**Kick-off: presenter android for exhibition stands**

Our hire customers, museums and trade fair organisers, want a life-size female android that stands on a stand all day, greets visitors, talks, looks at them and gestures. She should stand relaxed, with her weight on one leg. Face and hands should look human. The rest is science-fiction armour in our white, blue and dark grey. We will build 40 a year in a small assembly shop.

**Size and handling**
- 1.5 to 1.85 m tall, hair included.
- Base no more than 650 mm across, with nothing fixed to the floor.
- No more than 55 kg, so that two people can lift her.
- She must not tip under a push of 50 N at 1.4 m, in any position she can take.

**What she does**
- Turns her head 45° and her chest 20° each way, and bows 12°.
- Waves with the wrist at 1.5 m, points, blinks and moves her lips.
- Holds a leaflet or flower of up to 0.3 kg in either hand.
- Can be understood at 3 m.

**Given interfaces**
- Our floor cabinet supplies 24 V DC, 480 W, through the stop button's relay. It also holds the computer (CAN and RS-485) and the amplifier.
- When the stop button is pressed, nothing may drop suddenly.

**Use**
- Dry indoor halls, eight hours a day.
- Visitors will touch her. Hard gaps that close must stay at least 25 mm wide (ISO 13854, finger). Otherwise they must be soft or limited in force.
- Hirers damage floor cables. Changing one must not mean undressing the figure.

**Money**
- Works cost of no more than €30,000 each.
- No more than €40,000 for all tooling.

Processes and suppliers are open.

The designer's answer:

**Standing up without floor bolts**

The push settles the base, so I start there. 50 N at 1.4 m is 70 N m. I budget 30 kg for the figure. With her weight on the right leg, her waist stands 92 mm off the middle of the base, which costs 30 × 9.81 × 0.092 = 27 N m. Two level arms with their loads cost 17 N m, and a full bow and lean 12 N m.

A steel disc of 600 mm and 9.53 mm weighs 21.2 kg, so I budget 51.2 kg in all. The righting moment is then 51.2 × 9.81 × 0.3 = 151 N m. That leaves 95 N m, or 68 N at 1.4 m. A 450 mm disc of the same plate leaves only about 26 N. A 560 mm disc leaves 55 N, but falls under 50 N if the figure comes out 4 kg lighter than its budget. A 650 mm disc weighs 24.8 kg and uses up the mass allowance.

She never leaves her spot, so driven legs would spend the money on nothing. A pole up the back would hold her, but visitors walk round her. So the legs themselves are the stand: steel tubes of 28.6 × 3 mm on 22.2 mm ankle posts, welded to slanted square brackets and foot plates inside the shoes. If the whole 151 N m went into one post, its section modulus of 1,078 mm³ would see 140 MPa, against 235 MPa for S235. The foot plate is weaker: beside the screws next to the bracket, 30 mm of its width is left, or 454 mm³. Two like legs share a forward push, so half the moment makes 166 MPa there. Plates are laser-cut and bars sawn, which needs no tooling beyond simple jigs. Four countersunk M8 screws a foot come up through the disc.

**A waist that stays up when the power goes**

The chest, head and arms weigh about 13 kg with their loads. At 15° of bow, with both arms level, they ask about 25 N m. My largest rotary actuator gives 24 N m lasting, and without supply it would let the chest fold. So only the turn uses it, since gravity hardly loads that axis. Its crossed roller bearing also carries the upper body.

Above it sits an aluminium cross on four hardened 8 mm pins. Two self-locking screw actuators of 700 N stand behind it. Driven together they bow the chest, and driven against each other they lean it. At the shortest levers, 29 and 41 mm, they give 41 and 57 N m. The bow takes 25 / (2 × 0.029) = 431 N of each screw's 700 N, which leaves 269 × 2 × 0.041 = 22 N m for the lean. One arm level to the side and the whole 12 N m of bow and lean ask 20.

**Arms and neck**

Taking 1.8 kg for the upper arm, 0.7 kg for the forearm and 0.3 kg for the hand, a level arm with its load asks about 8.3 N m of the shoulder. The spread axis gets an 11 N m unit, because the next size down gives 7. The swing axis gets 24 N m, since it lifts the arm in most gestures. The elbow needs about 2.6 N m and has 7. The head, at 2 kg, asks about 1 N m of the neck's 3.5.

These are bought hollow actuators with driver and encoder built in. Six shapes of link join them in the arms and neck, all cut from 6.35 mm aluminium angle. At these numbers sawing and milling one stock section beats castings, which need patterns. A pilot and a dowel at each of their flanges keep the encoders' zeros true.

**Hands too thin for motors**

A finger is 16 mm thick at its root, and a 23 × 12 mm servo doesn't fit inside. Seven servos therefore sit in each forearm and pull pairs of braided cords. A cord holds 320 N at its knot, and even a servo without its torque limit pulls only 0.9 N m / 4.5 mm = 200 N. Crossed stainless links make the outer finger joints follow the first, so one servo curls a whole finger.

The same servo drives the face, nine in all. Six under the crown pull cords to the lids, the eye cradle and the mouth. Two pan the eyes, and one opens the jaw through a crank that gears it down at least 6.6 to 1. Using one servo type 23 times keeps the spares simple.

Face, neck and hands wear moulded silicone skins. The face is 2.5 mm thick, and hollowed behind nose, lips and cheeks so that it stays flexible there.

**110 different armour pieces, forty times a year**

The armour has 110 different pieces. If the whole €40,000 went on them, each would get about €360, which buys no injection mould. They are sintered in PA12 and painted. Sintering also gives me screw bosses, ribs and locating pegs at no extra cost. Walls are 2.5 to 3 mm. Limb shells are halves that clamp round the tubes and actuators, and most small trims are pegged and glued.

The chest's hard rim must not close on the belly plates as she bows. I end it about 25 mm from them and fill the gap with a soft silicone band in front and an apron behind.

**Power, leads and voice**

One tether brings 24 V and the other brings the buses and sound. Each runs up behind a leg tube and through the waist actuator's 20 mm bore to a fused board in the chest. Each parts at a plug in the calf, so to change a damaged cable I take off only the back of the shin and the four plates screwed over it. The leads loop outside the armpits and elbows, and their slack is to be tried over the full range. A converter makes 7.4 V for the servos.

A 5 W speaker plays from a shut box of about 0.15 litres through a grille in the chest badge. A fan behind it cools the power board through the long day. The halls are dry, so nothing is sealed against weather.

**Building and servicing her**

The welded stand comes first, then the waist, chest frame, neck and head. Shells follow on the legs, pelvis and chest. Each arm is built on the bench and bolted to its shoulder, and the wig and the floor cables' plugs come last. The breastbone is only screwed on, because it covers screws of the chest shell. Looms lie in open notches, so most come out with their plugs on.

**Check against the brief**

- Height: met, 1,675 mm against 1.5 to 1.85 m.
- Base: met, at 600 mm of 650, no floor fixings.
- Mass: not shown yet. The budget of 51.2 kg is 3.8 kg under the limit, but the figure's 30 kg is an estimate. Her parts must be added up before release, and the first figure weighed.
- Push: to be tested. It is (51.2 × 9.81 × 0.3 − 56) / 1.4 = 68 N in the worst position at the budgeted mass, but each kilogram that the figure comes out lighter takes 1.5 N off.
- Head and bow: met, at 50° and 15° against 45° and 12°.
- Chest: missed to her left. It turns 25° each way from hips that stand 15° to the right, so only 10° left of straight ahead. The controller must allow 35° that way, but there the waist's screw actuators come within a few millimetres of the bosses behind the spine plates. Room must be found for them first, and gaps and leads checked there.
- Wrist height: met. With the upper arm 30° above level and the forearm upright, the wrist reaches about 1.72 m, against 1.5 m.
- Pointing, blinking and lips: each has its drive; how natural they look is to be tested. She has no camera, so looking at a visitor depends on what the cabinet tells her. That need is missed until its computer gets a camera that sees them, whose type and place are still to be agreed.
- 0.3 kg in the hand: missed at one place. Shoulder and elbow hold it, and the fingers' grip is to be tested. A level hand with the load in its palm asks about 0.40 N m of the wrist, and the glove about 0.14 more at full bend. The servo gives 0.47 lasting, so there the wrist will sag. Its cord groove must grow from 7 to 10 mm radius, which gives 0.67 but a thicker, slower wrist. The palm's cheeks stand only 8.75 mm from the middle, so fork, palm and glove must be drawn wider for it.
- 480 W: to be tested. The branch fuses add up to 44 A against a supply of 20 A. The servos alone can draw 20.7 A × 7.4 V = 153 W at their torque limit, so the controller must stagger large moves. That isn't programmed yet, and the draw of each move is still to be worked out.
- Stop: the screws lock. The arms and neck have no brakes and sink against shorted motors; how slowly, and whether a hand keeps hold of its leaflet or drops at the wrist, where only servo gears hold it, is to be tested. A joint that drops needs a brake.
- Finger gaps: about 25 mm at the chest rim, which leaves nothing for tolerances, so the rim must end higher by their sum. Missed at two screw posts behind the soft band, at about 15 mm. These must move up until 25 mm stay free, and with them the cross bar and the tray, whose lower edge hangs 2 mm lower still. The speaker's box begins about 3 mm above the posts and must give way, which costs some of its 0.15 litres, and the breastbone must widen to stay their lid. Two trims also reach down over the band in hard tongues, which spring aside at about 1.3 N per mm, to be tested. The armpit and the elbow's crook close too. 60 mm from the elbow's axis, its peak of 14 N m makes 233 N, so both rely on the current limit, to be tested. Both also need soft pads that spare a finger, which may cost some bend.
- Eight hours a day: heat and wear to be tested.
- Speech at 3 m: to be tested.
- Cable change: met, at the calf plugs.
- Works cost and tooling: not costed. Stock sections, undriven legs, one servo type and untooled armour serve them. The six silicone skins need moulds. Quotes for 40 a year must be held against the €30,000 and €40,000 before release.

One more weak spot is mine. The brass ends of the cord sheaths bear on only about 2.3 mm² of nylon. That is 29 MPa at a servo's lasting pull, but would be 86 MPa at full stall. So each servo is limited to 0.45 N m, half of what it can give, which leaves 43 MPa. That is still close to what sintered nylon bears, so these seats are to be tested, for creep too. If they sink, the brass ends must be wider.

**Not yet safe to touch**

Six changes are still to be worked out and are not in the model that follows: the chest's 35° of turn, the camera, the wrist's larger groove, the staggering of large moves, the higher chest rim and screw posts, and the soft pads. All of them hold up her release, and no visitor may touch her until push, stop, finger gaps and current limit have passed their tests on the first figure.

design.py (build123d, millimetres) builds the pieces and their assembly, and ends with product, the parts list, where each made piece names the folder of its shop programs. Part 1 of 5:

FILE: design.py
"""Standing presenter android: a steel stand in armour, with a driven waist, arms, hands, neck and face."""

import itertools
import math
import multiprocessing
import os
from bisect import bisect
from collections import defaultdict, namedtuple
from contextlib import contextmanager
from functools import cache

from build123d import *


LEFT, RIGHT = 1, -1  # her own left is +x
SIDES = {LEFT: "Left", RIGHT: "Right"}
X, Y, Z = Vector(1, 0, 0), Vector(0, 1, 0), Vector(0, 0, 1)

# ---------------------------------------------------------------- skeleton
DISC_D, DISC_T, DISC_BREAK = 600, 9.53, 0.5
ANKLE = {LEFT: (195, 43, 142), RIGHT: (-200, 43, 142)}
LEG_SLANT = {LEFT: (4.6, -14.5), RIGHT: (1.5, 1)}  # forward, toward +x: her weight is on the right leg
WAIST_AT, WAIST_Z = (-89, -24), 1100
PELVIS_YAW, PELVIS_DROP = -15, 7
SHOULDER_X, SHOULDER_Z = 135, 255  # from the waist gimbal
NECK_Y, NECK_Z = -14, 380
UPPER_ARM, FOREARM = 245, 240
PHALANGES = (45, 25, 20)
EYE_X, EYE_Y, EYE_Z, EYE_R = 33, -57, 70, 15  # from the neck gimbal
JAW_Y, JAW_Z = 8, 34

# Angles count from upright, arms plumb, palms forward. The ranges are the controller's, which also keeps the arms off the body:
# a hanging arm meets the chest under 11 degrees of spread, and comes to 0 only when it is swung forward.
RANGE = {"waist turn": (-25, 25), "waist lean": (-6, 6), "waist bow": (-5, 15), "neck turn": (-50, 50), "neck nod": (-20, 20), "neck tilt": (-15, 15),
         "swing": (-30, 120), "spread": (0, 90), "arm roll": (-60, 60), "elbow": (0, 110), "forearm roll": (-15, 195), "wrist bend": (-40, 40), "wrist side": (-10, 30),
         "curl": (0, 80), "eye tilt": (-20, 20), "eye pan": (-30, 30), "lid": (0, 45), "jaw": (0, 15)}
POSE = {"waist turn": 11, "waist lean": -5, "waist bow": 3, "neck turn": 3, "neck nod": -2, "neck tilt": 1}
ARM_POSE = {LEFT: {"swing": -15, "spread": 26, "arm roll": -32, "elbow": 98, "forearm roll": 78, "wrist bend": 6, "wrist side": 0},
            RIGHT: {"swing": 24, "spread": 25, "arm roll": 32, "elbow": 57, "forearm roll": 42, "wrist bend": -12, "wrist side": 7}}
CURL = {LEFT: {"thumb": 3, "index": 25, "middle": 33, "ring": 36, "little": 38}, RIGHT: {"thumb": 2, "index": 3, "middle": 10, "ring": 16, "little": 20}}

# ---------------------------------------------------------------- joint actuators
Size = namedtuple("Size", "d length output circle count thread pilot bore rated peak grams")
A80, A70, A60 = Size(80, 60, 54, 42, 6, 4, 30, 20, 24, 54, 850), Size(70, 60, 58, 46, 6, 4, 30, 14, 24, 54, 650), Size(60, 50, 46, 32, 4, 4, 20, 10, 11, 34, 450)
A52, A40 = Size(52, 50, 42, 32, 4, 4, 20, 10, 7, 14, 330), Size(40, 45, 30, 22, 4, 3, 14, 8, 3.5, 6, 190)
PILOT_H, OUTPUT_T, TAP_DEEP = 3, 12, 9
DOWEL_H, DOWEL_OUT, DOWEL_TIGHT = 4, 1.5, 0.02  # one dowel in each face, just outside the bolt circle, ties the encoder's zero to the links

# ---------------------------------------------------------------- stand and waist
PLATE, STEEL = 6.35, 9.53  # aluminium plate and angle, steel plate
FOOT_W, FOOT_L, FOOT_Y = 46, 84, -15
FOOT_BOLTS = [(x, y) for x in (-11, 11) for y in (-45, -23)]
BRACKET, BRACKET_Y = 31.75, 4
POST_D, POST_L, TUBE_D, TUBE_WALL, TUBE_FROM = 22.225, 120, 28.575, 3, 60
HIP_Z = 930
HIP_OUTLINE = [(-130, 0), (-92, -44), (-40, -62), (40, -62), (92, -44), (100, 47), (40, 62), (-45, 62), (-130, 42)]
CARRIER_X, CARRIER_Y, CARRIER_W, CARRIER_DEEP, CARRIER_FOOT, CARRIER_BOLTS = 81, -16, 14, 24, 9, (-18, 18)
PELVIS_SCREW_Z, FLANK_SCREW_Z = (978, 1008, 1038), {LEFT: (1028, 1042), RIGHT: (1056, 1070)}
HUB_D, HUB_H, HUB_NECK, HUB_CIRCLE, HUB_DOWEL = 75, 18, 8, 64, 4
HUB_Z = HIP_Z + STEEL + A80.length - WAIST_Z
DECK_Z = HUB_Z + HUB_H
CHEEK_Y, CHEEK_W, CHEEK_H = 44, 32, -DECK_Z - STEEL
CROSS_T, CROSS_ARM, PIN_D, PIN_L, PIN_DEEP = 19.05, 22, 8, 24, 16
BUSH_D, BUSH_FLANGE, END_PLAY = 10, 1, 0.35  # flanged bush 8 x 10 x 7.5; the play at each end allows for the welded yoke
LUG_Y, ROD_TOP, LUG_H, LUG_W, BALL_W, BALL_D, ROD_SPACER, WASHER_T = 53, (12, 150), 22, 24, 12, 16, 8, 1.6
RAM_D, RAM_RATED, RAM_PEAK, RAM_SPEED = 32, 700, 1000, 15  # a waist screw: N and mm a second
RAM_LEVERS = {"waist bow": (29, 41), "waist lean": (41, 48)}  # the least over the whole range, and when upright
APRON_Z, APRON_LAP, APRON_STUDS, BAND_STUDS = 105, 10.5, [(111, bearing) for bearing in (100, 132, 164)], ((107, 23), (106, 31), (110, 61), (110, 82))  # studs: z, bearing

# ---------------------------------------------------------------- links
Angle = namedtuple("Angle", "width a size_a b size_b dowels_a dowels_b tapped", defaults=((180,), (180,), False))  # each leg's axis from the heel, its flange, and its dowels (180 is toward the heel)
SPOOL_DOWEL = 25  # between a tapped hole and a key's way
SPAN, REACH, NECK_SPAN = A60.length / 2 + PLATE, A60.d / 2 + 4 + PLATE, A40.length / 2 + PLATE
SHOULDER_SEAT, ARM_LINK, FOREARM_LINK = Angle(58, SPAN, A70, REACH, A60, (0,)), Angle(44, REACH, A52, SPAN, A52, dowels_b=(270, 180 + SPOOL_DOWEL)), Angle(44, REACH, A52, SPAN, A40)
NECK_LINK, GIMBAL_LINK = Angle(32, 45, A40, NECK_SPAN, A40, (270,), (SPOOL_DOWEL,)), Angle(32, A40.d / 2 + 4 + PLATE, A40, NECK_SPAN, A40)
HEAD_LINK = Angle(32, 50, A40, NECK_SPAN, A40, (90,), tapped=True)
SPOOL_FLANGE, SPOOL_CLOCK, ARM_TUBE_D, NECK_POST_D = 7, Rot(0, 0, 45), 22, 15
ROLL_Z = -REACH - A52.length
ARM_TUBE_L = UPPER_ARM - REACH + ROLL_Z
CAP_PIVOT, CAP_SCREWS, CAP_EYE, CAP_ANCHOR = (-29, 0, 39), (10, 24), (-24, 44), (-25, 22)  # the elastic's eye: x, z; its anchors: x, y

# ---------------------------------------------------------------- chest frame
SIDE_X = SHOULDER_X - REACH - A70.length - PLATE  # inner face of a side plate
ROD_X = SIDE_X + PLATE + ROD_SPACER + BALL_W / 2
SIDE_OUTLINE = [(-18, -18), (17, -18), (8, 62), (57, 116), (57, 190), (40, 272), (18, 291), (-18, 291), (-40, 272), (-51, 215), (-51, 114), (-34, 88)]
BAR, BAR_Y, BAR_Z, POST_X, TRAY_T = 12.7, 43, (122, 205), 11, 3.04
TRAY_Z, TRAY_Y = sum(BAR_Z) / 2, BAR_Y + BAR / 2
NECK_DECK_Z, NECK_DECK_W, NECK_DECK_BOLTS = 200, 38.1, (-12, 12)
NECK_POST_L = NECK_Z - NECK_LINK.a - NECK_DECK_Z - A40.length
CONVERTER_Z, CONVERTER_BOLTS, FAN_PITCH, SPEAKER_PITCH = 82, (-32, 32), 32, 42
SPEAKER_BOX, SPEAKER_RISE, BOX_SCREWS, BOX_FLOOR = (84, 66, 40.5), 6, (24, 16), 3
SPEAKER_FLANGE, SPEAKER_GASKET, GASKET_SQUEEZE = 2, (43, 51, 2), 0.3
BAFFLE_Y = -(TRAY_Y + TRAY_T + SPEAKER_BOX[2] + SPEAKER_FLANGE + (1 - GASKET_SQUEEZE) * SPEAKER_GASKET[2])  # the pad in the chest on which the gasket bears
POWER_BOARD, FACE_BOARD, HAND_BOARD, BOARD_T, BOARD_LIFT = (96, 68, 45, 57), (70, 50, 61, 41), (42, 44, 35, 37), 1.6, 10  # a board's size, and the pitch of its screws
# The middle of each socket's pins, and the way it faces. The power plugs lie in the board's plane, since the back shell is only 22 above it.
POWER_SOCKETS = {"supply": ((38, -25), -Y), "servo rail": ((-38, -25), -Y), "servo supply": ((-39.5, 23), -X), "neck": ((38, 21.5), X), "left arm": ((-38, -0.5), -X), "right arm": ((38, -0.5), X),
                 "left waist": ((-38, -16.5), -X), "right waist": ((38, -16.5), X), "signals": ((0, -27.5), Z), "fan": ((-13.5, -27.5), Z), "speaker": ((13.5, -27.5), Z)}
SOCKET_PINS = {"neck": 12, "left arm": 10, "right arm": 10, "left waist": 4, "right waist": 4}
SOCKET_PEG_D, SOCKET_PEG_AHEAD, SOCKET_PEG_PITCH = 3, 5.8, {4: 0, 6: 0, 10: 7.7, 12: 10.7}  # Micro-Fit 3.0, by its pins
CALF_PLUG_D, CALF_PLUG, TETHER_PLUG_D = {LEFT: 14, RIGHT: 18}, (50, 24, 270), {LEFT: 22, RIGHT: 28}  # signals on the left, supply on the right; length, y, z
HAND_BOARD_AT, HAND_INLET, HAND_SOCKETS = Plane((0, 12.8, -132.5), -X, Y).location, ((-9.5, -10), Y, 6), [(3.3, 19 - 5.6 * k) for k in range(7)]
HAND_LOOM, FACE_LOOM, RIBBON = 4.4, 5.4, 1.1
FACE_INLET, FACE_SOCKETS = (0, 18), [(6.2 * k, -10) for k in range(-4, 5)]

# ---------------------------------------------------------------- hands and face
SERVO_L, SERVO_W, SERVO_MID, SERVO_EARS, SERVO_PITCH, SERVO_TOP = 23, 12, -5.5, (-19.5, 8.5), 13, 11.5
SERVO_RATED, SERVO_PEAK, SPOOL_R, SPOOL_T, SPOOL_TOP, CRANK = 0.3, 0.45, 4.5, 2, 9.5, 8  # the peak is a set limit, half of the servo's own 0.9, which spares the ferrules' seats
CORD_Z = {1: SPOOL_TOP - SPOOL_T / 2, -1: SPOOL_TOP + SPOOL_T / 2}  # one cord of a pair winds on the spool, the other on the tension drum above it
FRAME_Z = -REACH - A40.length
FOREARM_HUB, HUB_WALL, BULKHEADS, BULKHEAD_T = 31.75, 5, (-108, -207), 5
# The servos lie head to tail and in steps, so that the cords of each pass over the spools below it: the seat's y, and the eyelets (x, y) of the spool's and the drum's cord.
HAND_JOBS = {"thumb": (-11.5, (7.3, -17.3), (3.9, -17.8)), "index": (-7.4, (-10, -15.9), (-3.6, -17.9)), "middle": (-6.4, (10.2, -14.9), (0.4, -16.9)), "ring": (-3.7, (-10, -12.2), (-2, -14.2)),
             "wrist side": (-2.7, (14.2, -11.2), (-14.2, -13.2)), "little": (1, (-6.4, -7.5), (-2.6, -9.5)), "wrist bend": (1, (7.1, -7.5), (3.9, -9.5))}
FOREARM_SERVOS = {job: Plane((-SERVO_MID * (-1) ** k, HAND_JOBS[job][0], -116 - k * SERVO_PITCH), X * (-1) ** k, -Y).location for k, job in enumerate(HAND_JOBS)}
CORD_D, SHEATH_D, EYELET, GROOVE, FERRULE_D, FERRULE_L = 0.7, 1.5, 1.2, 1.2, 2.5, 3
WRIST_CROSS, WRIST_PLAY, BEND_GROOVE, FORK_EYE, GAP, PIN_PLAY = 17, 0.25, 1.1, 13, 0.35, 0.4
WRIST_PIN_D, WRIST_PIN_L, WRIST_PIN_HEAD, WRIST_PIN_THREAD = 5, 4, (9, 1.5), (4, 6)  # a shoulder screw
FORK_IN, FORK_OUT = WRIST_CROSS / 2 + WRIST_PLAY, WRIST_CROSS / 2 + WRIST_PIN_L + WRIST_PIN_HEAD[1]
TENDON_ARM, BEND_ARM, BEND_X, SIDE_ARM, SIDE_LEVER, SIDE_LUG, SIDE_EYE = 5.7, 7, 5.8, 15.6, 13, (5.5, 12), -13
LINK_ARM, LINK_PIN, LINK_FIT, LINK_EYE, LINK_W, LINK_SHEET, LINK_SLOT = 3.5, 1.5, 0.05, 3.4, 2.4, 1.21, 1.7  # the crossed links that couple a finger's joints
TONGUE, TONGUE_R, STEM_L, STEM_SCREW = 0.8, 0.83, 19, (-0.8, 6.9, 24)  # a tongue's width and radius are these shares of its finger's radius
BACK_STOP, KNUCKLE_PIN, FINGER_PIN = 3.5, 2.5, 2  # a tongue's heel reaches so far past its pin
GLOVE, GLOVE_DIGIT, GLOVE_PLAY, GLOVE_BLEND = 1.5, 1.1, 0.1, 2.2  # the glove's walls, its room round the fingers, and its rounding at their joints
PALM_END, WRIST_FLEX = -82, (-15, 33)  # the stretch of the glove that is free to bend
THUMB_TOP, THUMB_WALL, THUMB_WAY = 2, 6, (4, 13)  # the wall for the ferrules, and the way below it for both cords
FINGER_R, THUMB_R, THUMB = (8, 7.4, 6.6, 4.8), (11, 8.4, 7.4, 5.6), (46, 27, 23)
THUMB_BALL = ((56, 7), (49, 10.8), (41, 11.6), (33, 11.4), (25, 10.8), (18, 10.4), (12, 9.9), (7.5, 9.4), (3.5, 8.9))  # the glove over its root: from the first joint, radius
FINGER_WEB = ((12, 6.2), (8, 7.2), (4, 7.8))  # the same for a finger
KNUCKLES = {"index": Location((29.1, 0, -88), (0, -4, 0)), "middle": Location((9.7, 0, -90), (0, -1, 0)), "ring": Location((-9.7, 0, -88), (0, 3, 0)), "little": Location((-29.1, 0, -82), (0, 8, 0))}
THUMB_WINDOW = ((19, -41), 22, 16, -55)  # blunts both lips of the thumb's socket: its middle (x, z), length between centres, width, slant
THUMB_ROOT = Pos(9, -4, -28) * Rot(0, -35, 0) * Rot(-22, 0, 0) * Rot(0, 0, -55)
HEAD_DECK, HEAD_HALF, BANK_Z, BANK_Y = 4, 44, 120, -20
TILT_Y = GIMBAL_LINK.a + A40.length
HEAD_BOLTS_Y, FACE_BOARD_AT = TILT_Y + PLATE - HEAD_LINK.b, (0, 44, HEAD_LINK.a + HEAD_DECK + 8)
BANK_SERVOS = [Plane(((k - 2.5) * SERVO_PITCH, BANK_Y + SERVO_MID, BANK_Z), -Y, Z).location for k in range(6)]
JAW_X, JAW_REACH, JAW_TAIL_T = 46, 45, 4.4  # the servo's crank works in a slot of the jaw's tail, this far behind the pivot
PIVOT_D, JAW_PIVOT_D, SHORT_BUSH, LONG_BUSH = 3, 4, 2, 5
JAW_SERVO = Plane((JAW_X - SERVO_TOP, JAW_Y + JAW_REACH, JAW_Z), Y, X).location
EYE_LINK, LINK_T, TAB_FROM, TAB_T, DRUM_R, DRUM_D = 34, 1.6, -1.6, 3, 5.5, 12.4
DRUM_X = {"eye tilt": 5.3, "left lid": 9.4, "right lid": -9.4}
MOUTH_TABS = {"right mouth corner": (-25, -75, 11), "upper lip": (0, -78.5, 17), "left mouth corner": (25, -75, 11)}  # the eyes of the anchors
MOUTH_TRAVEL, PAD_W, PAD_H, PAD_FACE = 10, 6.5, 14, -1.8  # the pads of the skin in which the anchors are moulded
FACE_JOBS = ("right mouth corner", "right lid", "upper lip", "eye tilt", "left lid", "left mouth corner")
COMB_Y, EYE_STOP_Z, MOUTH_STOP_Z, STOP_T = BANK_Y - 21.5, 90, 35, 5  # the walls at which the sheaths end
CRADLE_X, LID_X = 7.3, 11.2  # the outer faces of the drums on the eye shaft
PAN_SERVOS = {side: Plane((side * EYE_X, EYE_LINK, TAB_T - SERVO_TOP), Y, Z).location for side in SIDES}
SKULL_SEAM, SKULL_SCREW_Z, SKULL_WALL, CROWN_Z, THROAT_R = 7, (55, 102), 2, 175, 47
CHIN_AT, CHIN_PAD, CHIN_WALL = (0, -78.5, -18.5), (24, 13), 7.5  # the face of the skin's pad, its size, and the wall of the jaw behind it
SNAP_X, SNAP_ARM, SNAP_BARB = 6, (1.2, 5), 0.5

# ---------------------------------------------------------------- sculpted forms
WALL, SEAM, BOND, SKIN, STRETCH = 2.5, 0.5, 0.15, 2.5, 0.2  # shell wall, gap between shells, glue line, silicone and how tight it sits
SHUT_OFF = math.tan(math.radians(4))  # where a skin's edge runs along its mould's pull, it leans so much

# Rows: z, x from, x to, y front, y back, fullness (2 is an ellipse), egg (how much narrower the front is). Limbs are the left ones.
LEG = ((10, -22, 26, -22, 24, 2.2, 0), (100, -22, 29, -23, 31, 2.1, 0), (180, -28, 44, -26, 54, 2, 0.04), (260, -37, 52, -31, 71, 2, 0.06), (330, -42, 42, -37, 63, 2, 0.04),
       (400, -52, 34, -46, 48, 2.1, 0), (480, -62, 41, -62, 54, 2, 0), (580, -66, 57, -80, 67, 2, 0), (700, -74, 72, -91, 85, 2, 0), (780, -74, 67, -95, 83, 2, 0), (870, -68, 44, -84, 68, 2, 0))
SHOE = ((13, -37, 37, -95, 39, 2.1, 0.3), (30, -38, 38, -84, 43, 2.1, 0.26), (45, -39, 39, -56, 48, 2.3, 0.12), (60, -39, 39, -37, 56, 2.4, 0.04), (80, -37, 37, -23, 72, 2.4, 0),
        (100, -35, 35, -12, 92, 2.4, -0.05), (125, -34, 34, 0, 99, 2.4, -0.05), (150, -33, 33, 8, 88, 2.4, 0), (168, -32, 32, 11, 76, 2.4, 0))
PELVIS = ((835, -30, 30, -14, 78, 2, 0), (860, -58, 58, -38, 102, 2, 0), (890, -92, 92, -61, 118, 2, 0), (930, -124, 124, -82, 126, 2.1, 0), (975, -135, 135, -93, 119, 2.2, 0),
          (1005, -125, 125, -96, 104, 2.2, 0), (1044, -105, 105, -93, 86, 2.3, 0))
TIERS = (((1005, -136, 135, -103, 112, 2.3, 0), (1045, -116, 115, -100, 96, 2.3, 0), (1100, -96, 94, -93, 87, 2.3, 0)),
         ((1050, -119, 119, -103, 102, 2.3, 0), (1090, -109, 104, -100, 93, 2.3, 0), (1140, -99, 89, -90, 84, 2.4, 0)),
         ((1090, -116, 110, -105, 99, 2.3, 0), (1130, -109, 99, -98, 90, 2.4, 0), (1190, -92, 74, -80, 74, 2.7, 0)))
TORSO = ((45, -104, 104, -98, 84, 2.4, 0), (85, -106, 106, -103, 86, 2.4, 0), (130, -110, 110, -101, 89, 2.45, 0), (180, -109, 109, -101, 92, 2.6, 0), (220, -104, 104, -95, 90, 2.8, 0),
         (260, -99, 99, -79, 81, 2.9, 0), (292, -96, 96, -63, 65, 2.7, 0), (311, -88, 88, -57, 52, 2.2, 0), (325, -62, 62, -57, 40, 2, 0), (345, -46, 46, -58, 32, 2, 0), (382, -44, 44, -58, 30, 2, 0))
HEAD = ((-43, -9, 9, -70, -50, 2, 0), (-37, -24, 24, -81, -22, 2.1, 0.08), (-24, -41, 41, -85, 20, 2.2, 0.14), (-5, -55, 55, -86, 58, 2.3, 0.1), (20, -64, 64, -86, 82, 2.45, 0.05), (45, -68, 68, -85, 92, 2.5, 0.02),
        (70, -70, 70, -83, 96, 2.5, 0), (100, -71, 71, -85, 97, 2.4, 0), (128, -67, 67, -77, 91, 2.2, 0), (155, -54, 54, -58, 75, 2, 0), (175, -34, 34, -33, 50, 2, 0), (184, -12, 12, -6, 21, 2, 0))
NAPE = ((-26, -40, 40, -85, 85, 2.5, 0.14), (-14, -49, 49, -86, 90, 2.6, 0.12), (4, -59, 59, -86, 93, 2.8, 0.08), (24, -65, 65, -86, 95, 2.9, 0.05), (45, -68, 68, -85, 96, 2.8, 0.02), *HEAD[6:])  # under the wig
WIG = ((-52, -70, 70, -62, 90, 2.4, 0), (-32, -84, 84, -78, 104, 2.4, 0), (10, -93, 93, -90, 111, 2.4, 0), (60, -94, 94, -94, 112, 2.4, 0), (104, -87, 87, -94, 109, 2.2, 0),
       (136, -77, 77, -83, 99, 2.1, 0), (166, -60, 60, -62, 80, 2, 0), (188, -37, 37, -36, 52, 2, 0), (195, -14, 14, -9, 23, 2, 0))
ARM = ((-262, -37, 37, -33, 34, 2.6, 0), (-205, -40, 40, -37, 38, 2.7, 0), (-150, -37, 37, -37, 38, 2.2, 0), (-90, -37, 37, -39, 40, 2.2, 0), (-35, -39, 39, -42, 42, 3, 0), (10, -41, 41, -42, 42, 3.2, 0))
CUFF = ((-116, -34, 34, -34, 34, 2, 0), (-85, -36, 36, -36, 36, 2.1, 0), (-48, -40, 40, -35, 38, 2.8, 0), (-15, -40, 40, -35, 36, 3, 0))
HAND = ((-99, -33, 33, -6, 2, 4, 0), (-94, -36, 36.5, -10, 7.5, 4.4, 0), (-86, -38, 39.5, -12, 11, 4.8, 0), (-76, -40.5, 40, -12.5, 12, 4.6, 0), (-60, -39, 39, -14, 13, 3.8, 0), (-35, -33.5, 33.5, -17, 15, 2.6, 0),
        (-14, -26, 26, -18.5, 17.5, 2.2, 0), (4, -24, 24, -20, 20, 2.1, 0), (25, -24.5, 24.5, -22, 22.5, 2.1, 0), (65, -28, 28, -26, 27, 2.1, 0), (110, -31, 31, -30, 31, 2, 0), (139, -30.5, 30.5, -30.5, 30.5, 2, 0))  # from the wrist
CAP = ((-22, -51, 51, -50, 50, 3, 0), (-4, -52, 51, -50, 50, 2.9, 0), (16, -52, 47, -48, 48, 2.8, 0), (36, -50, 30, -39, 39, 2.6, 0), (48, -44, 8, -26, 26, 2.4, 0), (52, -32, -12, -10, 10, 2, 0))

# Swellings on the front of a form, on both sides of its middle: x, z, half width, reach below, reach above, height.
BUST = ((64, 134, 40, 26, 50, 34), (45, 292, 34, 7, 7, 2.5), (0, 300, 13, 12, 16, -3))
SOCKETS = ((25, 71, 17, 14, 12, -6), (34, 71, 13, 9, 10, 4))
FEATURES = SOCKETS + ((0, 30, 9, 7.5, 16, 12.5), (0, 54, 8, 16, 18, 3), (11, 26, 5.2, 4.5, 6, 4.5),  # tip, bridge and wings of the nose
                      (7, 3.5, 10, 3.5, 6, 6), (0, -6.5, 15, 6, 3.8, 7), (0, 0, 26, 12, 14, 1.5),  # lips
                      (0, -29, 17, 9, 8, 2), (38, 34, 20, 26, 16, 5), (30, 87, 22, 5, 5, 1))  # chin, cheeks, brows
HOLLOWS = SOCKETS + ((0, 31, 8, 7, 15, 11), (0, -1.5, 15, 9, 9, 5.5), (38, 34, 20, 26, 16, 4.5))  # behind nose, lips and cheeks, so that the skin stays thin where it flexes


@cache
def stations(rows):
    """How far along the outline each row lies, and the slopes of a curve through the rows that never overshoots them."""
    steps = [math.hypot(b[0] - a[0], max(abs(v - u) for u, v in zip(a[1:5], b[1:5]))) for a, b in zip(rows, rows[1:])]
    rates = [[(v - u) / h for u, v in zip(a, b)] for a, b, h in zip(rows, rows[1:], steps)]
    slopes = [rates[0], *([2 * p * q / (p + q) if p * q > 0 else 0 for p, q in zip(a, b)] for a, b in zip(rates, rates[1:])), rates[-1]]
    return [0, *itertools.accumulate(steps)], slopes


def row_at(rows, share):
    run, slopes = stations(rows)
    k = min(max(bisect(run, share * run[-1]) - 1, 0), len(rows) - 2)
    h = run[k + 1] - run[k]
    t = (share * run[-1] - run[k]) / h
    return [(1 + 2 * t) * (1 - t) ** 2 * a + t * (1 - t) ** 2 * h * p + t * t * (3 - 2 * t) * b + t * t * (t - 1) * h * q for a, b, p, q in zip(rows[k], rows[k + 1], slopes[k], slopes[k + 1])]


class Form(namedtuple("Form", "rows swellings around along crowd side strands bend", defaults=((), 16, 16, 0, LEFT, 0, None))):
    """A sculpted surface, lofted through `along` sections of `around` points, which `crowd` draws toward the front; `bend` gives a section's place by its height."""

    def point(self, share, bearing):
        """The bearing is 0 in front, 90 on the outer side and 180 behind."""
        z, x0, x1, y0, y1, full, egg = row_at(self.rows, share)
        u, v = math.sin(math.radians(bearing)), -math.cos(math.radians(bearing))
        r = (abs(u) ** full + abs(v) ** full) ** (-1 / full)
        x, y = (x0 + x1) / 2 + (x1 - x0) / 2 * r * u * (1 + egg * r * v), (y0 + y1) / 2 + (y1 - y0) / 2 * r * v
        for sx, sz, wide, below, above, high in self.swellings if v < 0 else ():
            across = (math.exp(-((x - sx) / wide) ** 2) + math.exp(-((x + sx) / wide) ** 2)) / (1 + math.exp(-(2 * sx / wide) ** 2))
            y -= high * across * math.exp(-((z - sz) / (below if z < sz else above)) ** 2) * math.tanh(9 * v * v)
        return Vector(self.side * x, y, z)

    def normal(self, share, bearing):
        round_it, up_it = self.point(share, bearing + 1) - self.point(share, bearing - 1), self.point(share + 0.01, bearing) - self.point(share - 0.01, bearing)
        return round_it.cross(up_it).normalized() * self.side

    @cache
    def solid(self, grow=0):
        """The body inside the surface, grown or shrunk by a wall."""
        sections = []
        turns = [2 * math.pi * k / self.around - math.pi for k in range(self.around)]
        bearings = [math.degrees(t - self.crowd * math.sin(t)) for t in turns[1:] + turns[:1]]
        for i in range(self.along):
            share = i / (self.along - 1)
            locks = [self.strands * (1 - share ** 4) * (k % 2) * (1 + 0.4 * math.sin(2.4 * k)) for k in range(self.around)]
            points = [self.point(share, b) + self.normal(share, b) * (grow - lock) for b, lock in zip(bearings, locks)]
            if i in (0, self.along - 1):
                level = sum(p.Z for p in points) / self.around
                points = [Vector(p.X, p.Y, level) for p in points]
            if self.bend:
                at = self.bend(row_at(self.rows, share)[0])
                points = [(at * Pos(p)).position for p in points]
            sections.append(Wire([Edge.make_spline(points, periodic=True, parameters=list(range(self.around + 1)))]))
        return Solid.make_loft(sections)

    def spot(self, z, bearing, grow=0):
        """A place on the surface, with its z pointing out."""
        low, high = 0, 1
        for _ in range(20):
            share = (low + high) / 2
            low, high = (share, high) if row_at(self.rows, share)[0] < z else (low, share)
        out = self.normal(share, bearing)
        return Plane(self.point(share, bearing) + out * grow, z_dir=out).location


leg_form = {side: Form(LEG, along=22, side=side) for side in SIDES}
shoe_form, pelvis_form = Form(SHOE, around=20), Form(PELVIS, along=12)
tier_forms = [Form(rows, along=12) for rows in TIERS]
torso_form = Form(TORSO, BUST, 36, 32, 0.35)
face_form, face_lining, skull_form = Form(HEAD, FEATURES, 52, 96, 0.72), Form(HEAD, HOLLOWS, 36, 56, 0.6), Form(HEAD, around=20, along=26)
jaw_form = Form(tuple((z, 0.92 * x0, 0.92 * x1, *rest) for z, x0, x1, *rest in HEAD[:7]), around=20)  # narrower than the cheeks, which hang free of it
nape_form, wig_form = Form(NAPE, around=24, along=26), Form(WIG, around=88, along=18, strands=1.3)
arm_form, cuff_form, cap_form = Form(ARM), Form(CUFF), Form(CAP)
hand_form = Form(HAND, around=28, along=36)


# ---------------------------------------------------------------- features
CUT, KEEP, FAR = Mode.SUBTRACT, Mode.INTERSECT, 200
CLEARANCE, TAP_DRILL, PITCH = {3: 3.4, 4: 4.5, 5: 5.5, 8: 9}, {3: 2.5, 4: 3.3, 5: 4.2, 8: 6.8}, {2: 0.4, 3: 0.5, 4: 0.7, 5: 0.8, 8: 1.25}
Bore = namedtuple("Bore", "at along d depth kind blind lead", defaults=("plain", False, 0))  # kind: plain, tapped, reamed or sunk
FIT = 0.03  # a reamed hole is so much over the pin that slides or runs in it, and so much under the pin that is pressed in
PIVOT_LIMIT = 0.01  # a pivot hole's tolerance, each way
JIG_POSITION = 0.05  # the zone in which a bushed jig holds two reamed holes that locate one piece
SINK_D = 18  # ISO 10642 M8
LAND = 0.8  # the least edge of a sintered wall


def place(origin, x_dir, z_dir):
    return Plane(origin, x_dir, z_dir).location


def facing(origin, out):
    return Plane(origin, z_dir=out).location


def rod(start, end, d):
    way = Vector(end) - Vector(start)
    return Solid.make_cylinder(d / 2, way.length, Plane(start, z_dir=way))


def peg(d, z0, z1, x=0, y=0):
    return rod((x, y, z0), (x, y, z1), d)


def block(xs, ys, zs):
    return Solid.make_box(*(abs(b - a) for a, b in (xs, ys, zs)), Plane((min(xs), min(ys), min(zs))))


def front(outline, y0=-FAR, y1=0):
    """A prism along y through an outline of (x, z)."""
    return Solid.extrude(Face(Wire.make_polygon([(x, y0, z) for x, z in outline])), Y * (y1 - y0))


def profile(outline, x0=-FAR, x1=FAR):
    """A prism along x through an outline of (y, z)."""
    return Solid.extrude(Face(Wire.make_polygon([(x0, y, z) for y, z in outline])), X * (x1 - x0))


def both(half, middle=0, lift=0):
    """A symmetric outline from its left half."""
    return [(middle + x, z + lift) for x, z in half] + [(middle - x, z + lift) for x, z in reversed(half)]


def handed(outline, side):
    return [(side * x, z) for x, z in outline]


def sided(left, side):
    return left if side == LEFT else left.mirror(Plane.YZ)


def paired(make_left):
    """For a piece that is modelled for the left side: its function takes the side first, and gives the mirror image for the right."""
    left = cache(make_left)
    return lambda side, *more: sided(left(*more), side)


def stroke(line, width=1.6):
    return line + [(x, z + width) for x, z in reversed(line)]


def circle_of(diameter, count, first=0.5):
    return [(diameter / 2 * math.cos(a), diameter / 2 * math.sin(a)) for a in (math.tau * (k + first) / count for k in range(count))]


def bolts(size):
    return circle_of(size.circle, size.count)


def dowel(size, angle=0):
    return circle_of(size.circle + 2 * DOWEL_OUT, 1, angle / 360)[0]


def dowel_d(size):
    return size.thread - 1


def corners(wide, high):
    return [(i * wide / 2, j * high / 2) for i in (-1, 1) for j in (-1, 1)]


def board_holes(size):
    return corners(*size[2:])


def first_drill(bore):
    """The drill's size and how deep its full diameter goes."""
    if bore.kind == "tapped":
        return TAP_DRILL[bore.d], bore.depth + 3 * PITCH[bore.d]
    d = round(bore.d - (0.2 if bore.d < 13 else 0.5), 1) if bore.kind == "reamed" else round(bore.d, 2)
    return d, bore.depth + (0.1 if bore.blind else 1)


def drill(bores):
    tools = []
    for bore in bores:
        (d, deep), r = first_drill(bore), bore.d / 2
        mouth = [(SINK_D / 2, 0), (r, SINK_D / 2 - r)] if bore.kind == "sunk" else [(r + bore.lead, 0), (r, bore.lead)] if bore.lead else [(r, 0)]
        floor = [(d / 2, bore.depth), (d / 2, deep), (0, deep + 0.3 * d)] if bore.blind else [(0, bore.depth)]
        tools.append(facing(bore.at, bore.along) * turned([(0, 0), *mouth, (r, bore.depth), *floor]))
    add(tools, mode=CUT)


def turned(outline):
    """A body of revolution about z from an outline of (radius, z)."""
    return Solid.revolve(Face(Wire.make_polygon([(r, 0, z) for r, z in outline])), 360, Axis.Z)


def through(points, thick, d, kind="plain"):
    return [Bore((x, y, thick), (0, 0, -1), d, thick, kind) for x, y in points]


def dowel_bore(size, thick, y=0):
    return through([(dowel(size)[0], y)], thick, dowel_d(size) + FIT, "reamed")


def pivot(at, way, half, d):
    """A pin's hole in a sintered piece, drawn at its lower limit. It is reamed to size, or drilled where no reamer is so small."""
    return Bore(tuple(Vector(at) - way * half), tuple(way), round(d - PIVOT_LIMIT, 2), 2 * half, "reamed" if d > 1.9 else "plain")


def land(room, face):
    """The cutter that ends a wall on a land, where the room behind it runs out flat into a plane face."""
    with BuildPart() as cutter:
        extrude(section(room, face.offset(-LAND), mode=Mode.PRIVATE), 2 * LAND, both=True)
    return cutter.part


def flat_piece(blank, thick, bores):
    with BuildPart() as piece:
        extrude(blank, thick, dir=Z)
        drill(bores)
    return piece.part


# ---------------------------------------------------------------- stand
DISC_BORES = [Bore((ANKLE[side][0] + x, y, 0), (0, 0, 1), CLEARANCE[8], DISC_T, "sunk") for side in SIDES for x, y in FOOT_BOLTS]
FOOT_BORES = through(FOOT_BOLTS, STEEL, 8, "tapped")
HIP_BORES = (through(bolts(A80), STEEL, CLEARANCE[4]) + dowel_bore(A80, STEEL)
             + through([(side * CARRIER_X, CARRIER_Y + y) for side in SIDES for y in CARRIER_BOLTS], STEEL, 4, "tapped"))
BRACKET_RISE = Vector(0, ANKLE[LEFT][1] - BRACKET_Y, ANKLE[LEFT][2] - DISC_T - STEEL)
BRACKET_TURN = Rot(-BRACKET_RISE.get_angle(Z), 0, 0)
LEG_TURN = {side: Rot(*LEG_SLANT[side], 0) for side in SIDES}


def plumb(turn):
    """Which way is up, seen from a slanted member."""
    return (turn.inverse() * Pos(Z)).position


def leg_length(side):
    return (HIP_Z - ANKLE[side][2]) / plumb(LEG_TURN[side]).Z


def disc_blank():
    with BuildSketch() as blank:
        Circle(DISC_D / 2)
    return blank.sketch


def make_base_disc():
    with BuildPart() as disc:
        extrude(disc_blank(), DISC_T, dir=Z)
        chamfer(disc.edges().filter_by(GeomType.CIRCLE), DISC_BREAK)
        drill(DISC_BORES)
    return disc.part


def foot_blank():
    with BuildSketch() as blank, Locations((0, FOOT_Y)):
        RectangleRounded(FOOT_W, FOOT_L, 10)
    return blank.sketch


def make_foot_plate():
    return flat_piece(foot_blank(), STEEL, FOOT_BORES)


def make_foot_bracket():
    with BuildPart() as bracket:
        Box(BRACKET, BRACKET, 3 * BRACKET_RISE.length)
        split(bisect_by=Plane((0, 0, 0), z_dir=plumb(BRACKET_TURN)))
        split(bisect_by=Plane(Z * BRACKET_RISE.length, z_dir=-plumb(BRACKET_TURN)))
    return bracket.part


def make_ankle_post(side):
    with BuildPart() as post:
        Cylinder(POST_D / 2, 2 * POST_L)
        split(bisect_by=Plane((0, 0, 0), z_dir=plumb(LEG_TURN[side])))
    return post.part


def make_leg_tube(side):
    with BuildPart() as tube:
        with BuildSketch(Plane.XY.offset(TUBE_FROM)):
            Circle(TUBE_D / 2)
            Circle(TUBE_D / 2 - TUBE_WALL, mode=CUT)
        extrude(amount=leg_length(side))
        split(bisect_by=Plane(Z * leg_length(side), z_dir=-plumb(LEG_TURN[side])))
    return tube.part


def hip_blank():
    level = (Pos(*WAIST_AT) * Rot(0, 0, PELVIS_YAW)).inverse()
    tops = [(level * Pos(ANKLE[side]) * LEG_TURN[side] * Pos(Z * leg_length(side))).position for side in SIDES]
    with BuildSketch() as blank:
        Polygon(*HIP_OUTLINE, align=None)
        fillet(blank.vertices(), 12)
        Circle(A80.pilot / 2 + 0.2, mode=CUT)
        with Locations(*[(top.X, top.Y) for top in tops]):
            Circle(5, mode=CUT)  # vents of the welded tubes
    return blank.sketch


def make_pelvis_plate():
    return flat_piece(hip_blank(), STEEL, HIP_BORES)


def make_shell_carrier():
    floor, x, y = HIP_Z + STEEL, CARRIER_W / 2, CARRIER_DEEP / 2
    with BuildPart() as carrier:
        add([block((-x, x), (-y - 11, y + 11), (0, CARRIER_FOOT)), block((-x, x), (-y, y), (0, FLANK_SCREW_Z[RIGHT][1] + 7 - floor))])
        add([peg(CLEARANCE[4], 0, CARRIER_FOOT, 0, at) for at in CARRIER_BOLTS], mode=CUT)
        add([rod((0, -y, z - floor), (0, y, z - floor), SHELL_PILOT) for z in PELVIS_SCREW_Z], mode=CUT)
        add([rod((-x, 0, z - floor), (x, 0, z - floor), SHELL_PILOT) for side in SIDES for z in FLANK_SCREW_Z[side]], mode=CUT)
    return carrier.part


# ---------------------------------------------------------------- waist
# The waist actuator's own crossed roller bearing carries the upper body: 130 N and 57 N m in the worst position, at the 68 N that would tip the figure there (28 from the push, 29 from arms, bow and lean), against its 64 N m.
HUB_OUTSIDE = [(A80.output / 2 - 0.5, 0), (A80.output / 2, 0.5), (A80.output / 2, HUB_NECK), (HUB_D / 2, HUB_NECK), (HUB_D / 2, HUB_H)]
HUB_BOLTS, HUB_DOWELS = circle_of(HUB_CIRCLE, 8), circle_of(HUB_CIRCLE, 2, 0)
HUB_BORES = (through(bolts(A80), HUB_H, CLEARANCE[4]) + dowel_bore(A80, HUB_H) + [Bore((x, y, HUB_H), (0, 0, -1), 5, HUB_H - HUB_NECK, "tapped") for x, y in HUB_BOLTS]
             + [Bore((x, y, HUB_H), (0, 0, -1), HUB_DOWEL - FIT, HUB_H - HUB_NECK, "reamed") for x, y in HUB_DOWELS])
DECK_BORES = through(HUB_BOLTS, STEEL, CLEARANCE[5]) + through(HUB_DOWELS, STEEL, HUB_DOWEL + FIT, "reamed")
CHEEK_BORES, LUG_BORES = through([(0, 0)], STEEL, BUSH_D, "reamed"), through([(0, 0)], STEEL, 8, "tapped")
CROSS_ENDS = [way * (side * (reach - BUSH_FLANGE - END_PLAY)) for way, reach in ((Y, CHEEK_Y), (X, SIDE_X)) for side in SIDES]
CROSS_BORES = [Bore(tuple(end + Z * CROSS_T / 2), tuple(-end.normalized()), PIN_D - FIT, PIN_DEEP, "reamed", True, 0.5) for end in CROSS_ENDS]


def pilot_seat(size, bore, length):
    """The inside of a turned piece that sits on an actuator's pilot, from its mouth up."""
    return [(size.pilot / 2 + 0.5, 0), (size.pilot / 2, 0.5), (size.pilot / 2, PILOT_H + 0.5), (bore / 2, PILOT_H + 0.5), (bore / 2, length)]


HUB_INSIDE = pilot_seat(A80, A80.bore, HUB_H)


def round_piece(outside, inside, bores):
    with BuildPart() as piece:
        with BuildSketch(Plane.XZ):
            Polygon(*outside, *reversed(inside), align=None)
        revolve(axis=Axis.Z)
        drill(bores)
    return piece.part


def make_waist_hub():
    return round_piece(HUB_OUTSIDE, HUB_INSIDE, HUB_BORES)


def deck_blank():
    with BuildSketch() as blank:
        RectangleRounded(90, 136, 14)
        Circle(A80.circle / 2 + 4.5, mode=CUT)
    return blank.sketch


def make_waist_deck():
    return flat_piece(deck_blank(), STEEL, DECK_BORES)


def ear_blank(wide, high):
    with BuildSketch() as blank:
        Circle(wide / 2)
        Rectangle(wide, high, align=(Align.CENTER, Align.MAX))
    return blank.sketch


def make_waist_cheek():
    return flat_piece(ear_blank(CHEEK_W, CHEEK_H), STEEL, CHEEK_BORES)


def make_rod_lug():
    return flat_piece(ear_blank(LUG_W, LUG_H), STEEL, LUG_BORES)


def cross_blank():
    with BuildSketch() as blank:
        Rectangle(2 * CROSS_ENDS[2].X, CROSS_ARM)
        Rectangle(CROSS_ARM, 2 * CROSS_ENDS[0].Y)
        fillet(blank.vertices().sort_by_distance((0, 0, 0))[:4], 8)
    return blank.sketch


def make_waist_cross():
    return flat_piece(cross_blank(), CROSS_T, CROSS_BORES)


# ---------------------------------------------------------------- chest frame
BARS = [(side * BAR_Y, z) for side in SIDES for z in BAR_Z]
SIDE_SCREWS = BARS + [(NECK_Y + y, NECK_DECK_Z - STEEL / 2) for y in NECK_DECK_BOLTS]
SIDE_BORES = (through([(0, 0)], PLATE, BUSH_D, "reamed") + through([ROD_TOP], PLATE, CLEARANCE[8]) + through([(0, CONVERTER_Z + z) for z in CONVERTER_BOLTS], PLATE, 3, "tapped")
              + through(SIDE_SCREWS + [(y, SHOULDER_Z + z) for y, z in bolts(A70)], PLATE, CLEARANCE[4]) + dowel_bore(A70, PLATE, SHOULDER_Z))
BAR_BORES = ([Bore((side * SIDE_X, 0, BAR / 2), (-side, 0, 0), 4, 11, "tapped", True) for side in SIDES]
             + through([(-POST_X, 0), (POST_X, 0)], BAR, 4, "tapped") + through([(0, 0)], BAR, 3, "tapped"))
NECK_DECK_BORES = ([Bore((side * SIDE_X, y, STEEL / 2), (-side, 0, 0), 4, 11, "tapped", True) for side in SIDES for y in NECK_DECK_BOLTS]
                   + through(bolts(A40), STEEL, CLEARANCE[3]) + through([(0, 0)], STEEL, A40.pilot, "reamed") + dowel_bore(A40, STEEL))
TRAY_BORES = (through([(0, z - TRAY_Z) for z in BAR_Z], TRAY_T, CLEARANCE[3]) + through(corners(2 * POST_X, BAR_Z[1] - BAR_Z[0]), TRAY_T, CLEARANCE[4]))
SPEAKER_TRAY_BORES = TRAY_BORES + through(corners(*BOX_SCREWS), TRAY_T, 3, "tapped")
BOARD_TRAY_BORES = TRAY_BORES + through(corners(FAN_PITCH, FAN_PITCH) + board_holes(POWER_BOARD), TRAY_T, 3, "tapped")
SPEAKER_WINDOW, LEAD_WINDOW, FAN_WINDOW = 46, 10, 36


def side_blank():
    with BuildSketch() as blank:
        Polygon(*SIDE_OUTLINE, align=None)
        fillet(blank.vertices(), 14)
        with Locations((0, SHOULDER_Z)):
            Circle(A70.pilot / 2 + 0.2, mode=CUT)
        with Locations((-17, 152)):
            RectangleRounded(26, 56, 12, mode=CUT)
    return blank.sketch


def make_side_plate():
    return flat_piece(side_blank(), PLATE, SIDE_BORES)


def make_cross_bar():
    with BuildPart() as bar:
        Box(2 * SIDE_X, BAR, BAR, align=(Align.CENTER, Align.CENTER, Align.MIN))
        drill(BAR_BORES)
    return bar.part


def make_neck_deck():
    with BuildPart() as deck:
        Box(2 * SIDE_X, NECK_DECK_W, STEEL, align=(Align.CENTER, Align.CENTER, Align.MIN))
        drill(NECK_DECK_BORES)
    return deck.part


def tray_blank(window):
    with BuildSketch() as blank:
        RectangleRounded(55, BAR_Z[1] - BAR_Z[0] + 16, 5)
        Circle(window / 2, mode=CUT)
    return blank.sketch


def make_speaker_tray():
    return flat_piece(tray_blank(LEAD_WINDOW), TRAY_T, SPEAKER_TRAY_BORES)


def make_speaker_box():
    """A shut room of 0.15 litres behind the cone, which also brings the speaker up to the grille in the badge."""
    (wide, high, deep), r, nose = SPEAKER_BOX, LEAD_WINDOW / 2 - 0.3, TRAY_T + 1
    screws = [(x, y + SPEAKER_RISE) for x, y in corners(SPEAKER_PITCH, SPEAKER_PITCH)]
    with BuildPart() as box:
        with BuildSketch():
            RectangleRounded(wide, high, 8)
        extrude(amount=deep)
        with BuildSketch(Plane.XY.offset(BOX_FLOOR)):
            RectangleRounded(wide - 2 * WALL, high - 2 * WALL, 8 - WALL)
        extrude(amount=deep - BOX_FLOOR - WALL, mode=CUT)
        add([peg(8, deep - 11, deep, *at) for at in screws])
        add(turned([(0, -nose), (r - 0.5, -nose), (r, 0.5 - nose), (r, 0), (0, 0)]))  # a pilot in the tray, and the leads' bush
        cut(peg(SPEAKER_WINDOW, deep - WALL, deep, 0, SPEAKER_RISE), [peg(SHELL_PILOT, deep - 9, deep, *at) for at in screws])
        cut([peg(CLEARANCE[3], 0, BOX_FLOOR, *at) for at in corners(*BOX_SCREWS)], peg(3.2, -nose, BOX_FLOOR))  # the leads' hole is sealed with silicone
    return box.part


def make_board_tray():
    return flat_piece(tray_blank(FAN_WINDOW), TRAY_T, BOARD_TRAY_BORES)


def bare_board(size, sockets=(), hole=3.2):
    with BuildPart() as board:
        with BuildSketch():
            Rectangle(*size[:2])
            with Locations(*board_holes(size)):
                Circle(hole / 2, mode=CUT)
            for at, out, pins in sockets:
                with Locations(*[Vector(at) + out * SOCKET_PEG_AHEAD + Z.cross(out) * aside for aside in {way * SOCKET_PEG_PITCH[pins] / 2 for way in SIDES}]):
                    Circle(SOCKET_PEG_D / 2, mode=CUT)
        extrude(amount=BOARD_T)
    return board.part


def make_power_board():
    return bare_board(POWER_BOARD, [(*POWER_SOCKETS[name], pins) for name, pins in SOCKET_PINS.items()])


def make_face_board():
    return bare_board(FACE_BOARD)


def make_hand_board():
    return bare_board(HAND_BOARD, [HAND_INLET], SMALL_CLEAR)


# ---------------------------------------------------------------- links of the arms and the neck
SEAT_BORES = [Bore((x, side * SHOULDER_SEAT.width / 2, PLATE / 2), (0, -side, 0), 3, 6, "tapped", True) for side in SIDES for x in CAP_SCREWS]


def angle_link(link):
    """A length of angle with its heel on y, leg a along x and leg b along z; each leg has a round end and an actuator's flange."""
    with BuildPart() as angle:
        for plane, reach, size, dowels, tapped in ((Plane.XY, link.a, link.size_a, link.dowels_a, False), (Plane((0, 0, 0), Z, X), link.b, link.size_b, link.dowels_b, link.tapped)):
            with BuildSketch(plane):
                Rectangle(reach, link.width, align=(Align.MIN, Align.CENTER))
                with Locations((reach, 0)):
                    Circle(link.width / 2)
                    Circle(size.pilot / 2, mode=CUT)  # H7
                    with Locations(*bolts(size)):
                        Circle((size.thread if tapped else CLEARANCE[size.thread]) / 2, mode=CUT)
                    with Locations(*[dowel(size, turn) for turn in dowels]):
                        Circle((dowel_d(size) + FIT) / 2, mode=CUT)
            extrude(amount=PLATE)
    return angle.part


def make_shoulder_seat():
    with BuildPart() as seat:
        add(angle_link(SHOULDER_SEAT))
        drill(SEAT_BORES)
    return seat.part


def make_arm_link():
    return angle_link(ARM_LINK)


def make_forearm_link():
    return angle_link(FOREARM_LINK)


def make_neck_link():
    return angle_link(NECK_LINK)


def make_gimbal_link():
    return angle_link(GIMBAL_LINK)


def make_head_link():
    return angle_link(HEAD_LINK)


def spool(size, length, waist, bore):
    """Outside, inside and holes of a flanged tube that carries an actuator's flange further on."""
    rim, spigot, top = size.output / 2, size.pilot / 2 - 0.02, length + PILOT_H
    outside = [(rim, 0), (rim, SPOOL_FLANGE), (waist / 2, SPOOL_FLANGE), (waist / 2, length - SPOOL_FLANGE), (rim, length - SPOOL_FLANGE), (rim, length), (spigot, length), (spigot, top - 0.5), (spigot - 0.5, top)]
    bores = [Bore(tuple((SPOOL_CLOCK * Pos(x, y)).position), (0, 0, 1), CLEARANCE[size.thread], SPOOL_FLANGE) for x, y in bolts(size)]
    bores += [Bore((*bore.at[:2], length), (0, 0, -1), 1.5 * size.thread + 1.5, SPOOL_FLANGE) for bore in bores]  # ways for those screws and their key
    bores += [Bore(tuple((SPOOL_CLOCK * Pos(*dowel(size))).position), (0, 0, 1), dowel_d(size) + FIT, SPOOL_FLANGE, "reamed"),
              Bore((*dowel(size, SPOOL_DOWEL), length), (0, 0, -1), dowel_d(size) - DOWEL_TIGHT, SPOOL_FLANGE, "reamed")]
    return outside, pilot_seat(size, bore, top), bores + [Bore((x, y, length), (0, 0, -1), size.thread, SPOOL_FLANGE, "tapped") for x, y in bolts(size)]


ARM_TUBE, NECK_POST = spool(A52, ARM_TUBE_L, ARM_TUBE_D, 15), spool(A40, NECK_POST_L, NECK_POST_D, 9)


def make_arm_tube():
    return round_piece(*ARM_TUBE)


def make_neck_post():
    return round_piece(*NECK_POST)

def make_cap_hinge():
    floor, (x, _, z) = SHOULDER_SEAT.width / 2, CAP_PIVOT
    with BuildPart() as hinge:
        add([block((-REACH, x + 7), (-26, 26), (floor, floor + 5)), block((x - 4, x + 4), (-4, 4), (floor, z)), rod((x, -4, z), (x, 4, z), 8)])
        add(rod((x, -4, z), (x, 4, z), 3 + PIN_PLAY), mode=CUT)
        add([peg(CLEARANCE[3], floor, floor + 5, PLATE / 2 - REACH, side * (SPAN - at)) for side in SIDES for at in CAP_SCREWS], mode=CUT)
        add([peg(2.4, floor, floor + 5, CAP_ANCHOR[0], side * CAP_ANCHOR[1]) for side in SIDES], mode=CUT)
    return hinge.part


# ---------------------------------------------------------------- forearm and hand
def servo_seats(places):
    """A window and two pilot holes for each micro servo."""
    x, y = SERVO_L / 2 + 0.3, SERVO_PITCH / 2 + 0.1
    for at in places:
        add([at * block((SERVO_MID - x, SERVO_MID + x), (-y, y), (-17, 0)), *(at * peg(SMALL_PILOT, -7, 0, ear) for ear in SERVO_EARS)], mode=CUT)


def fork(at, outline):
    """Two cheeks that take the wrist cross between them, on x. The head of a shoulder screw lies in each, and ties it to the cross."""
    for out in (X, -X):
        add([at * profile(outline, out.X * FORK_IN, out.X * FORK_OUT), at * rod(out * FORK_IN, out * FORK_OUT, FORK_EYE)])


def head_seats(at):
    d, high = WRIST_PIN_HEAD
    cut([at * rod(out * (FORK_OUT - high - WRIST_PLAY), out * (FORK_OUT + 6), d + 0.6) for out in (X, -X)])


FRAME_CHEEK, PALM_CHEEK = [(FORK_EYE / 2, 0), (12, 17), (14, 34), (-8.5, 34), (-8.5, 15), (-FORK_EYE / 2, 0)], both([(FORK_EYE / 2, 0), (8.5, -15), (8.5, -17)])
FORK_BRIDGE, BOARD_BAY = (3.5, 11, 17), (9.5, -157)  # y from, y to, z from; the floor's y, and its lower end
HUB_FACES = (Y, -X, -Y)
FRAME_PIVOTS, PALM_PIVOTS = ([pivot(at, way, FORK_OUT, WRIST_PIN_D + FIT)] for at, way in ((Z * -FOREARM, X), (Z * 0, Y)))
WRIST_RIM, BEND_ROOT, BEND_Z = WRIST_CROSS / 2 + 0.5, BEND_ARM - CORD_D / 2, WRIST_CROSS / 2 + BEND_X
WRIST_BORES = ([Bore(tuple(Z * WRIST_CROSS / 2 - way * WRIST_CROSS / 2), tuple(way), WRIST_PIN_THREAD[0], WRIST_CROSS, "tapped") for way in (Z, Y)]
               + [Bore((WRIST_RIM, 0, BEND_Z), (-1, 0, 0), 2.5, 4.5, blind=True)])  # a pocket for the knot of the bending cords
FOREARM_HUB_BORES = ([Bore(tuple(out * FOREARM_HUB / 2 + Z * STEEL / 2), tuple(-out), 4, 10, "tapped") for out in HUB_FACES]
                     + through(bolts(A40), STEEL, CLEARANCE[3]) + through([(0, 0)], STEEL, A40.pilot, "reamed") + dowel_bore(A40, STEEL))


def make_forearm_hub():
    with BuildPart() as hub:
        Box(FOREARM_HUB, FOREARM_HUB, STEEL, align=(Align.CENTER, Align.CENTER, Align.MIN))
        drill(FOREARM_HUB_BORES)
    return hub.part


def hub_screws():
    return [facing(out * (FOREARM_HUB / 2 + HUB_WALL) + Z * (FRAME_Z - STEEL / 2), out) for out in HUB_FACES]


def eyelet(job, way):
    """Where one of a servo's two cords leaves the lower bulkhead."""
    return Vector(*HAND_JOBS[job][way], BULKHEADS[1])


def sheath_seats(mouths, wall):
    """Stepped eyelets in a thin wall: a sheath ends in a ferrule, which bears on the step, and only the cord goes on."""
    r = FERRULE_D / 2 + BOND
    add([at * turned([(0, 0), (r, 0), (r, -FERRULE_L), (EYELET / 2, -FERRULE_L), (EYELET / 2, -wall), (0, -wall)]) for at in mouths], mode=CUT)


def sheath_bores(mouths, wall):
    """The same in a thicker wall, where they are drilled."""
    return [Bore(tuple(at.position), (0, 0, -1), d - PIVOT_LIMIT, deep, blind=blind) for at in mouths for d, deep, blind in ((FERRULE_D + 0.1, FERRULE_L - 0.25, True), (EYELET, wall, False))]


FRAME_SEATS = ([facing(eyelet(job, way), -Z) for job in HAND_JOBS if job != "wrist bend" for way in SIDES]
               + [Pos(side * SIDE_ARM, 0, SIDE_LUG[1] - FOREARM) for side in SIDES])


def make_forearm_frame():
    (upper, lower), floor, half, bay = BULKHEADS, FRAME_Z - STEEL, FOREARM_HUB / 2, SERVO_L / 2 + 0.3
    with BuildPart() as socket:
        with BuildSketch(Plane.XY.offset(FRAME_Z)):
            RectangleRounded(FOREARM_HUB + 2 * HUB_WALL, FOREARM_HUB + 2 * HUB_WALL, 7)
        extrude(amount=upper + 1 - FRAME_Z)
    with BuildPart() as frame:
        wrist, root = Pos(0, 0, -FOREARM), FOREARM + lower + 1
        add(wrist * hand_form.solid(STRETCH - GLOVE))
        add(block((-FAR, FAR), (-FAR, FAR), (lower, upper + BULKHEAD_T)), mode=KEEP)
        add([block((-bay, bay), (-FAR, FAR), (lower + BULKHEAD_T, upper)), block((-FAR, FAR), (-FAR, HAND_JOBS["thumb"][0]), (lower + BULKHEAD_T, upper))], mode=CUT)
        cut(*([at * block((SERVO_EARS[0] - 2.4, SERVO_EARS[1] + 2.4), (-6.6, 6.6), (0, 14)), *(at * peg(SMALL_PILOT, -7, 0, ear) for ear in SERVO_EARS)] for at in FOREARM_SERVOS.values()))
        posts = [HAND_BOARD_AT * Pos(at) for at in board_holes(HAND_BOARD)]
        cut(block((-FAR, FAR), (BOARD_BAY[0], FAR), (BOARD_BAY[1], upper)) - [at * peg(5, -6, 0) for at in posts], [at * peg(SMALL_PILOT, -7, 0) for at in posts])
        fork(wrist, FRAME_CHEEK)
        with BuildSketch(Plane((0, FORK_BRIDGE[1], -FOREARM), X, -Y)):
            Polygon(*both([(FORK_IN, FORK_BRIDGE[2] - 4), (FORK_IN, root)]), align=None)
            RectangleRounded(2 * FORK_IN, 2 * FORK_BRIDGE[2], 3, mode=CUT)
        extrude(amount=FORK_BRIDGE[1] - FORK_BRIDGE[0])
        add([socket.part, *(wrist * block((side * (FORK_OUT - 1), side * (SIDE_ARM + 2.6)), (-2.6, 2.6), SIDE_LUG) for side in SIDES)])
        head_seats(wrist)
        sheath_seats(FRAME_SEATS, SIDE_LUG[1] - SIDE_LUG[0])
        add([Pos(eyelet("wrist bend", way)) * peg(EYELET, 0, BULKHEAD_T) for way in SIDES], mode=CUT)
        drill(FRAME_PIVOTS)
        add([block((-half - BOND, half + BOND), (-half - BOND, half + BOND), (floor, FRAME_Z)), *(at * peg(CLEARANCE[4], -HUB_WALL, 0) for at in hub_screws())], mode=CUT)
        add([peg(A40.output, upper, floor), block((-4, 4), (0, 19), (upper, floor - 2))], mode=CUT)  # room for the hub's screw heads, and the servo lead's way
    return frame.part


def groove(at, lever):
    """The cutter of a groove about x, in which a cord runs at this lever."""
    return at * facing(X * -GROOVE / 2, X) * turned([(lever - CORD_D / 2, 0), (lever + 5, 0), (lever + 5, GROOVE), (lever - CORD_D / 2, GROOVE)])


DRUM_RIM, DRUM_ROOT, DRUM_GROOVE, DRUM_BORE = SPOOL_R + 0.8, SPOOL_R - CORD_D / 2, 0.9, 3.2
DRUM_BORES = through([(3.6, 0)], SPOOL_T, 1.6)  # opens into the groove, and holds the cord's knot


def make_tension_drum():
    flange = (SPOOL_T - DRUM_GROOVE) / 2
    outside = [(DRUM_RIM, 0), (DRUM_RIM, flange), (DRUM_ROOT, flange), (DRUM_ROOT, SPOOL_T - flange), (DRUM_RIM, SPOOL_T - flange), (DRUM_RIM, SPOOL_T)]
    return round_piece(outside, [(DRUM_BORE / 2, 0), (DRUM_BORE / 2, SPOOL_T)], DRUM_BORES)


def make_wrist_cross():
    """It turns about its z, and the bending cords run in its groove. At a servo's stall a pin presses the nylon cheek with 15 MPa."""
    r, root, low = WRIST_RIM, BEND_ROOT, BEND_Z - BEND_GROOVE / 2
    with BuildPart() as cross:
        with BuildSketch(Plane.XZ):
            Polygon((0, 0), (r, 0), (r, low), (root, low), (root, low + BEND_GROOVE), (r, low + BEND_GROOVE), (r, WRIST_CROSS), (0, WRIST_CROSS), align=None)
        revolve(axis=Axis.Z)
        Box(FAR, WRIST_CROSS, FAR, mode=KEEP)
        drill(WRIST_BORES)
    return cross.part
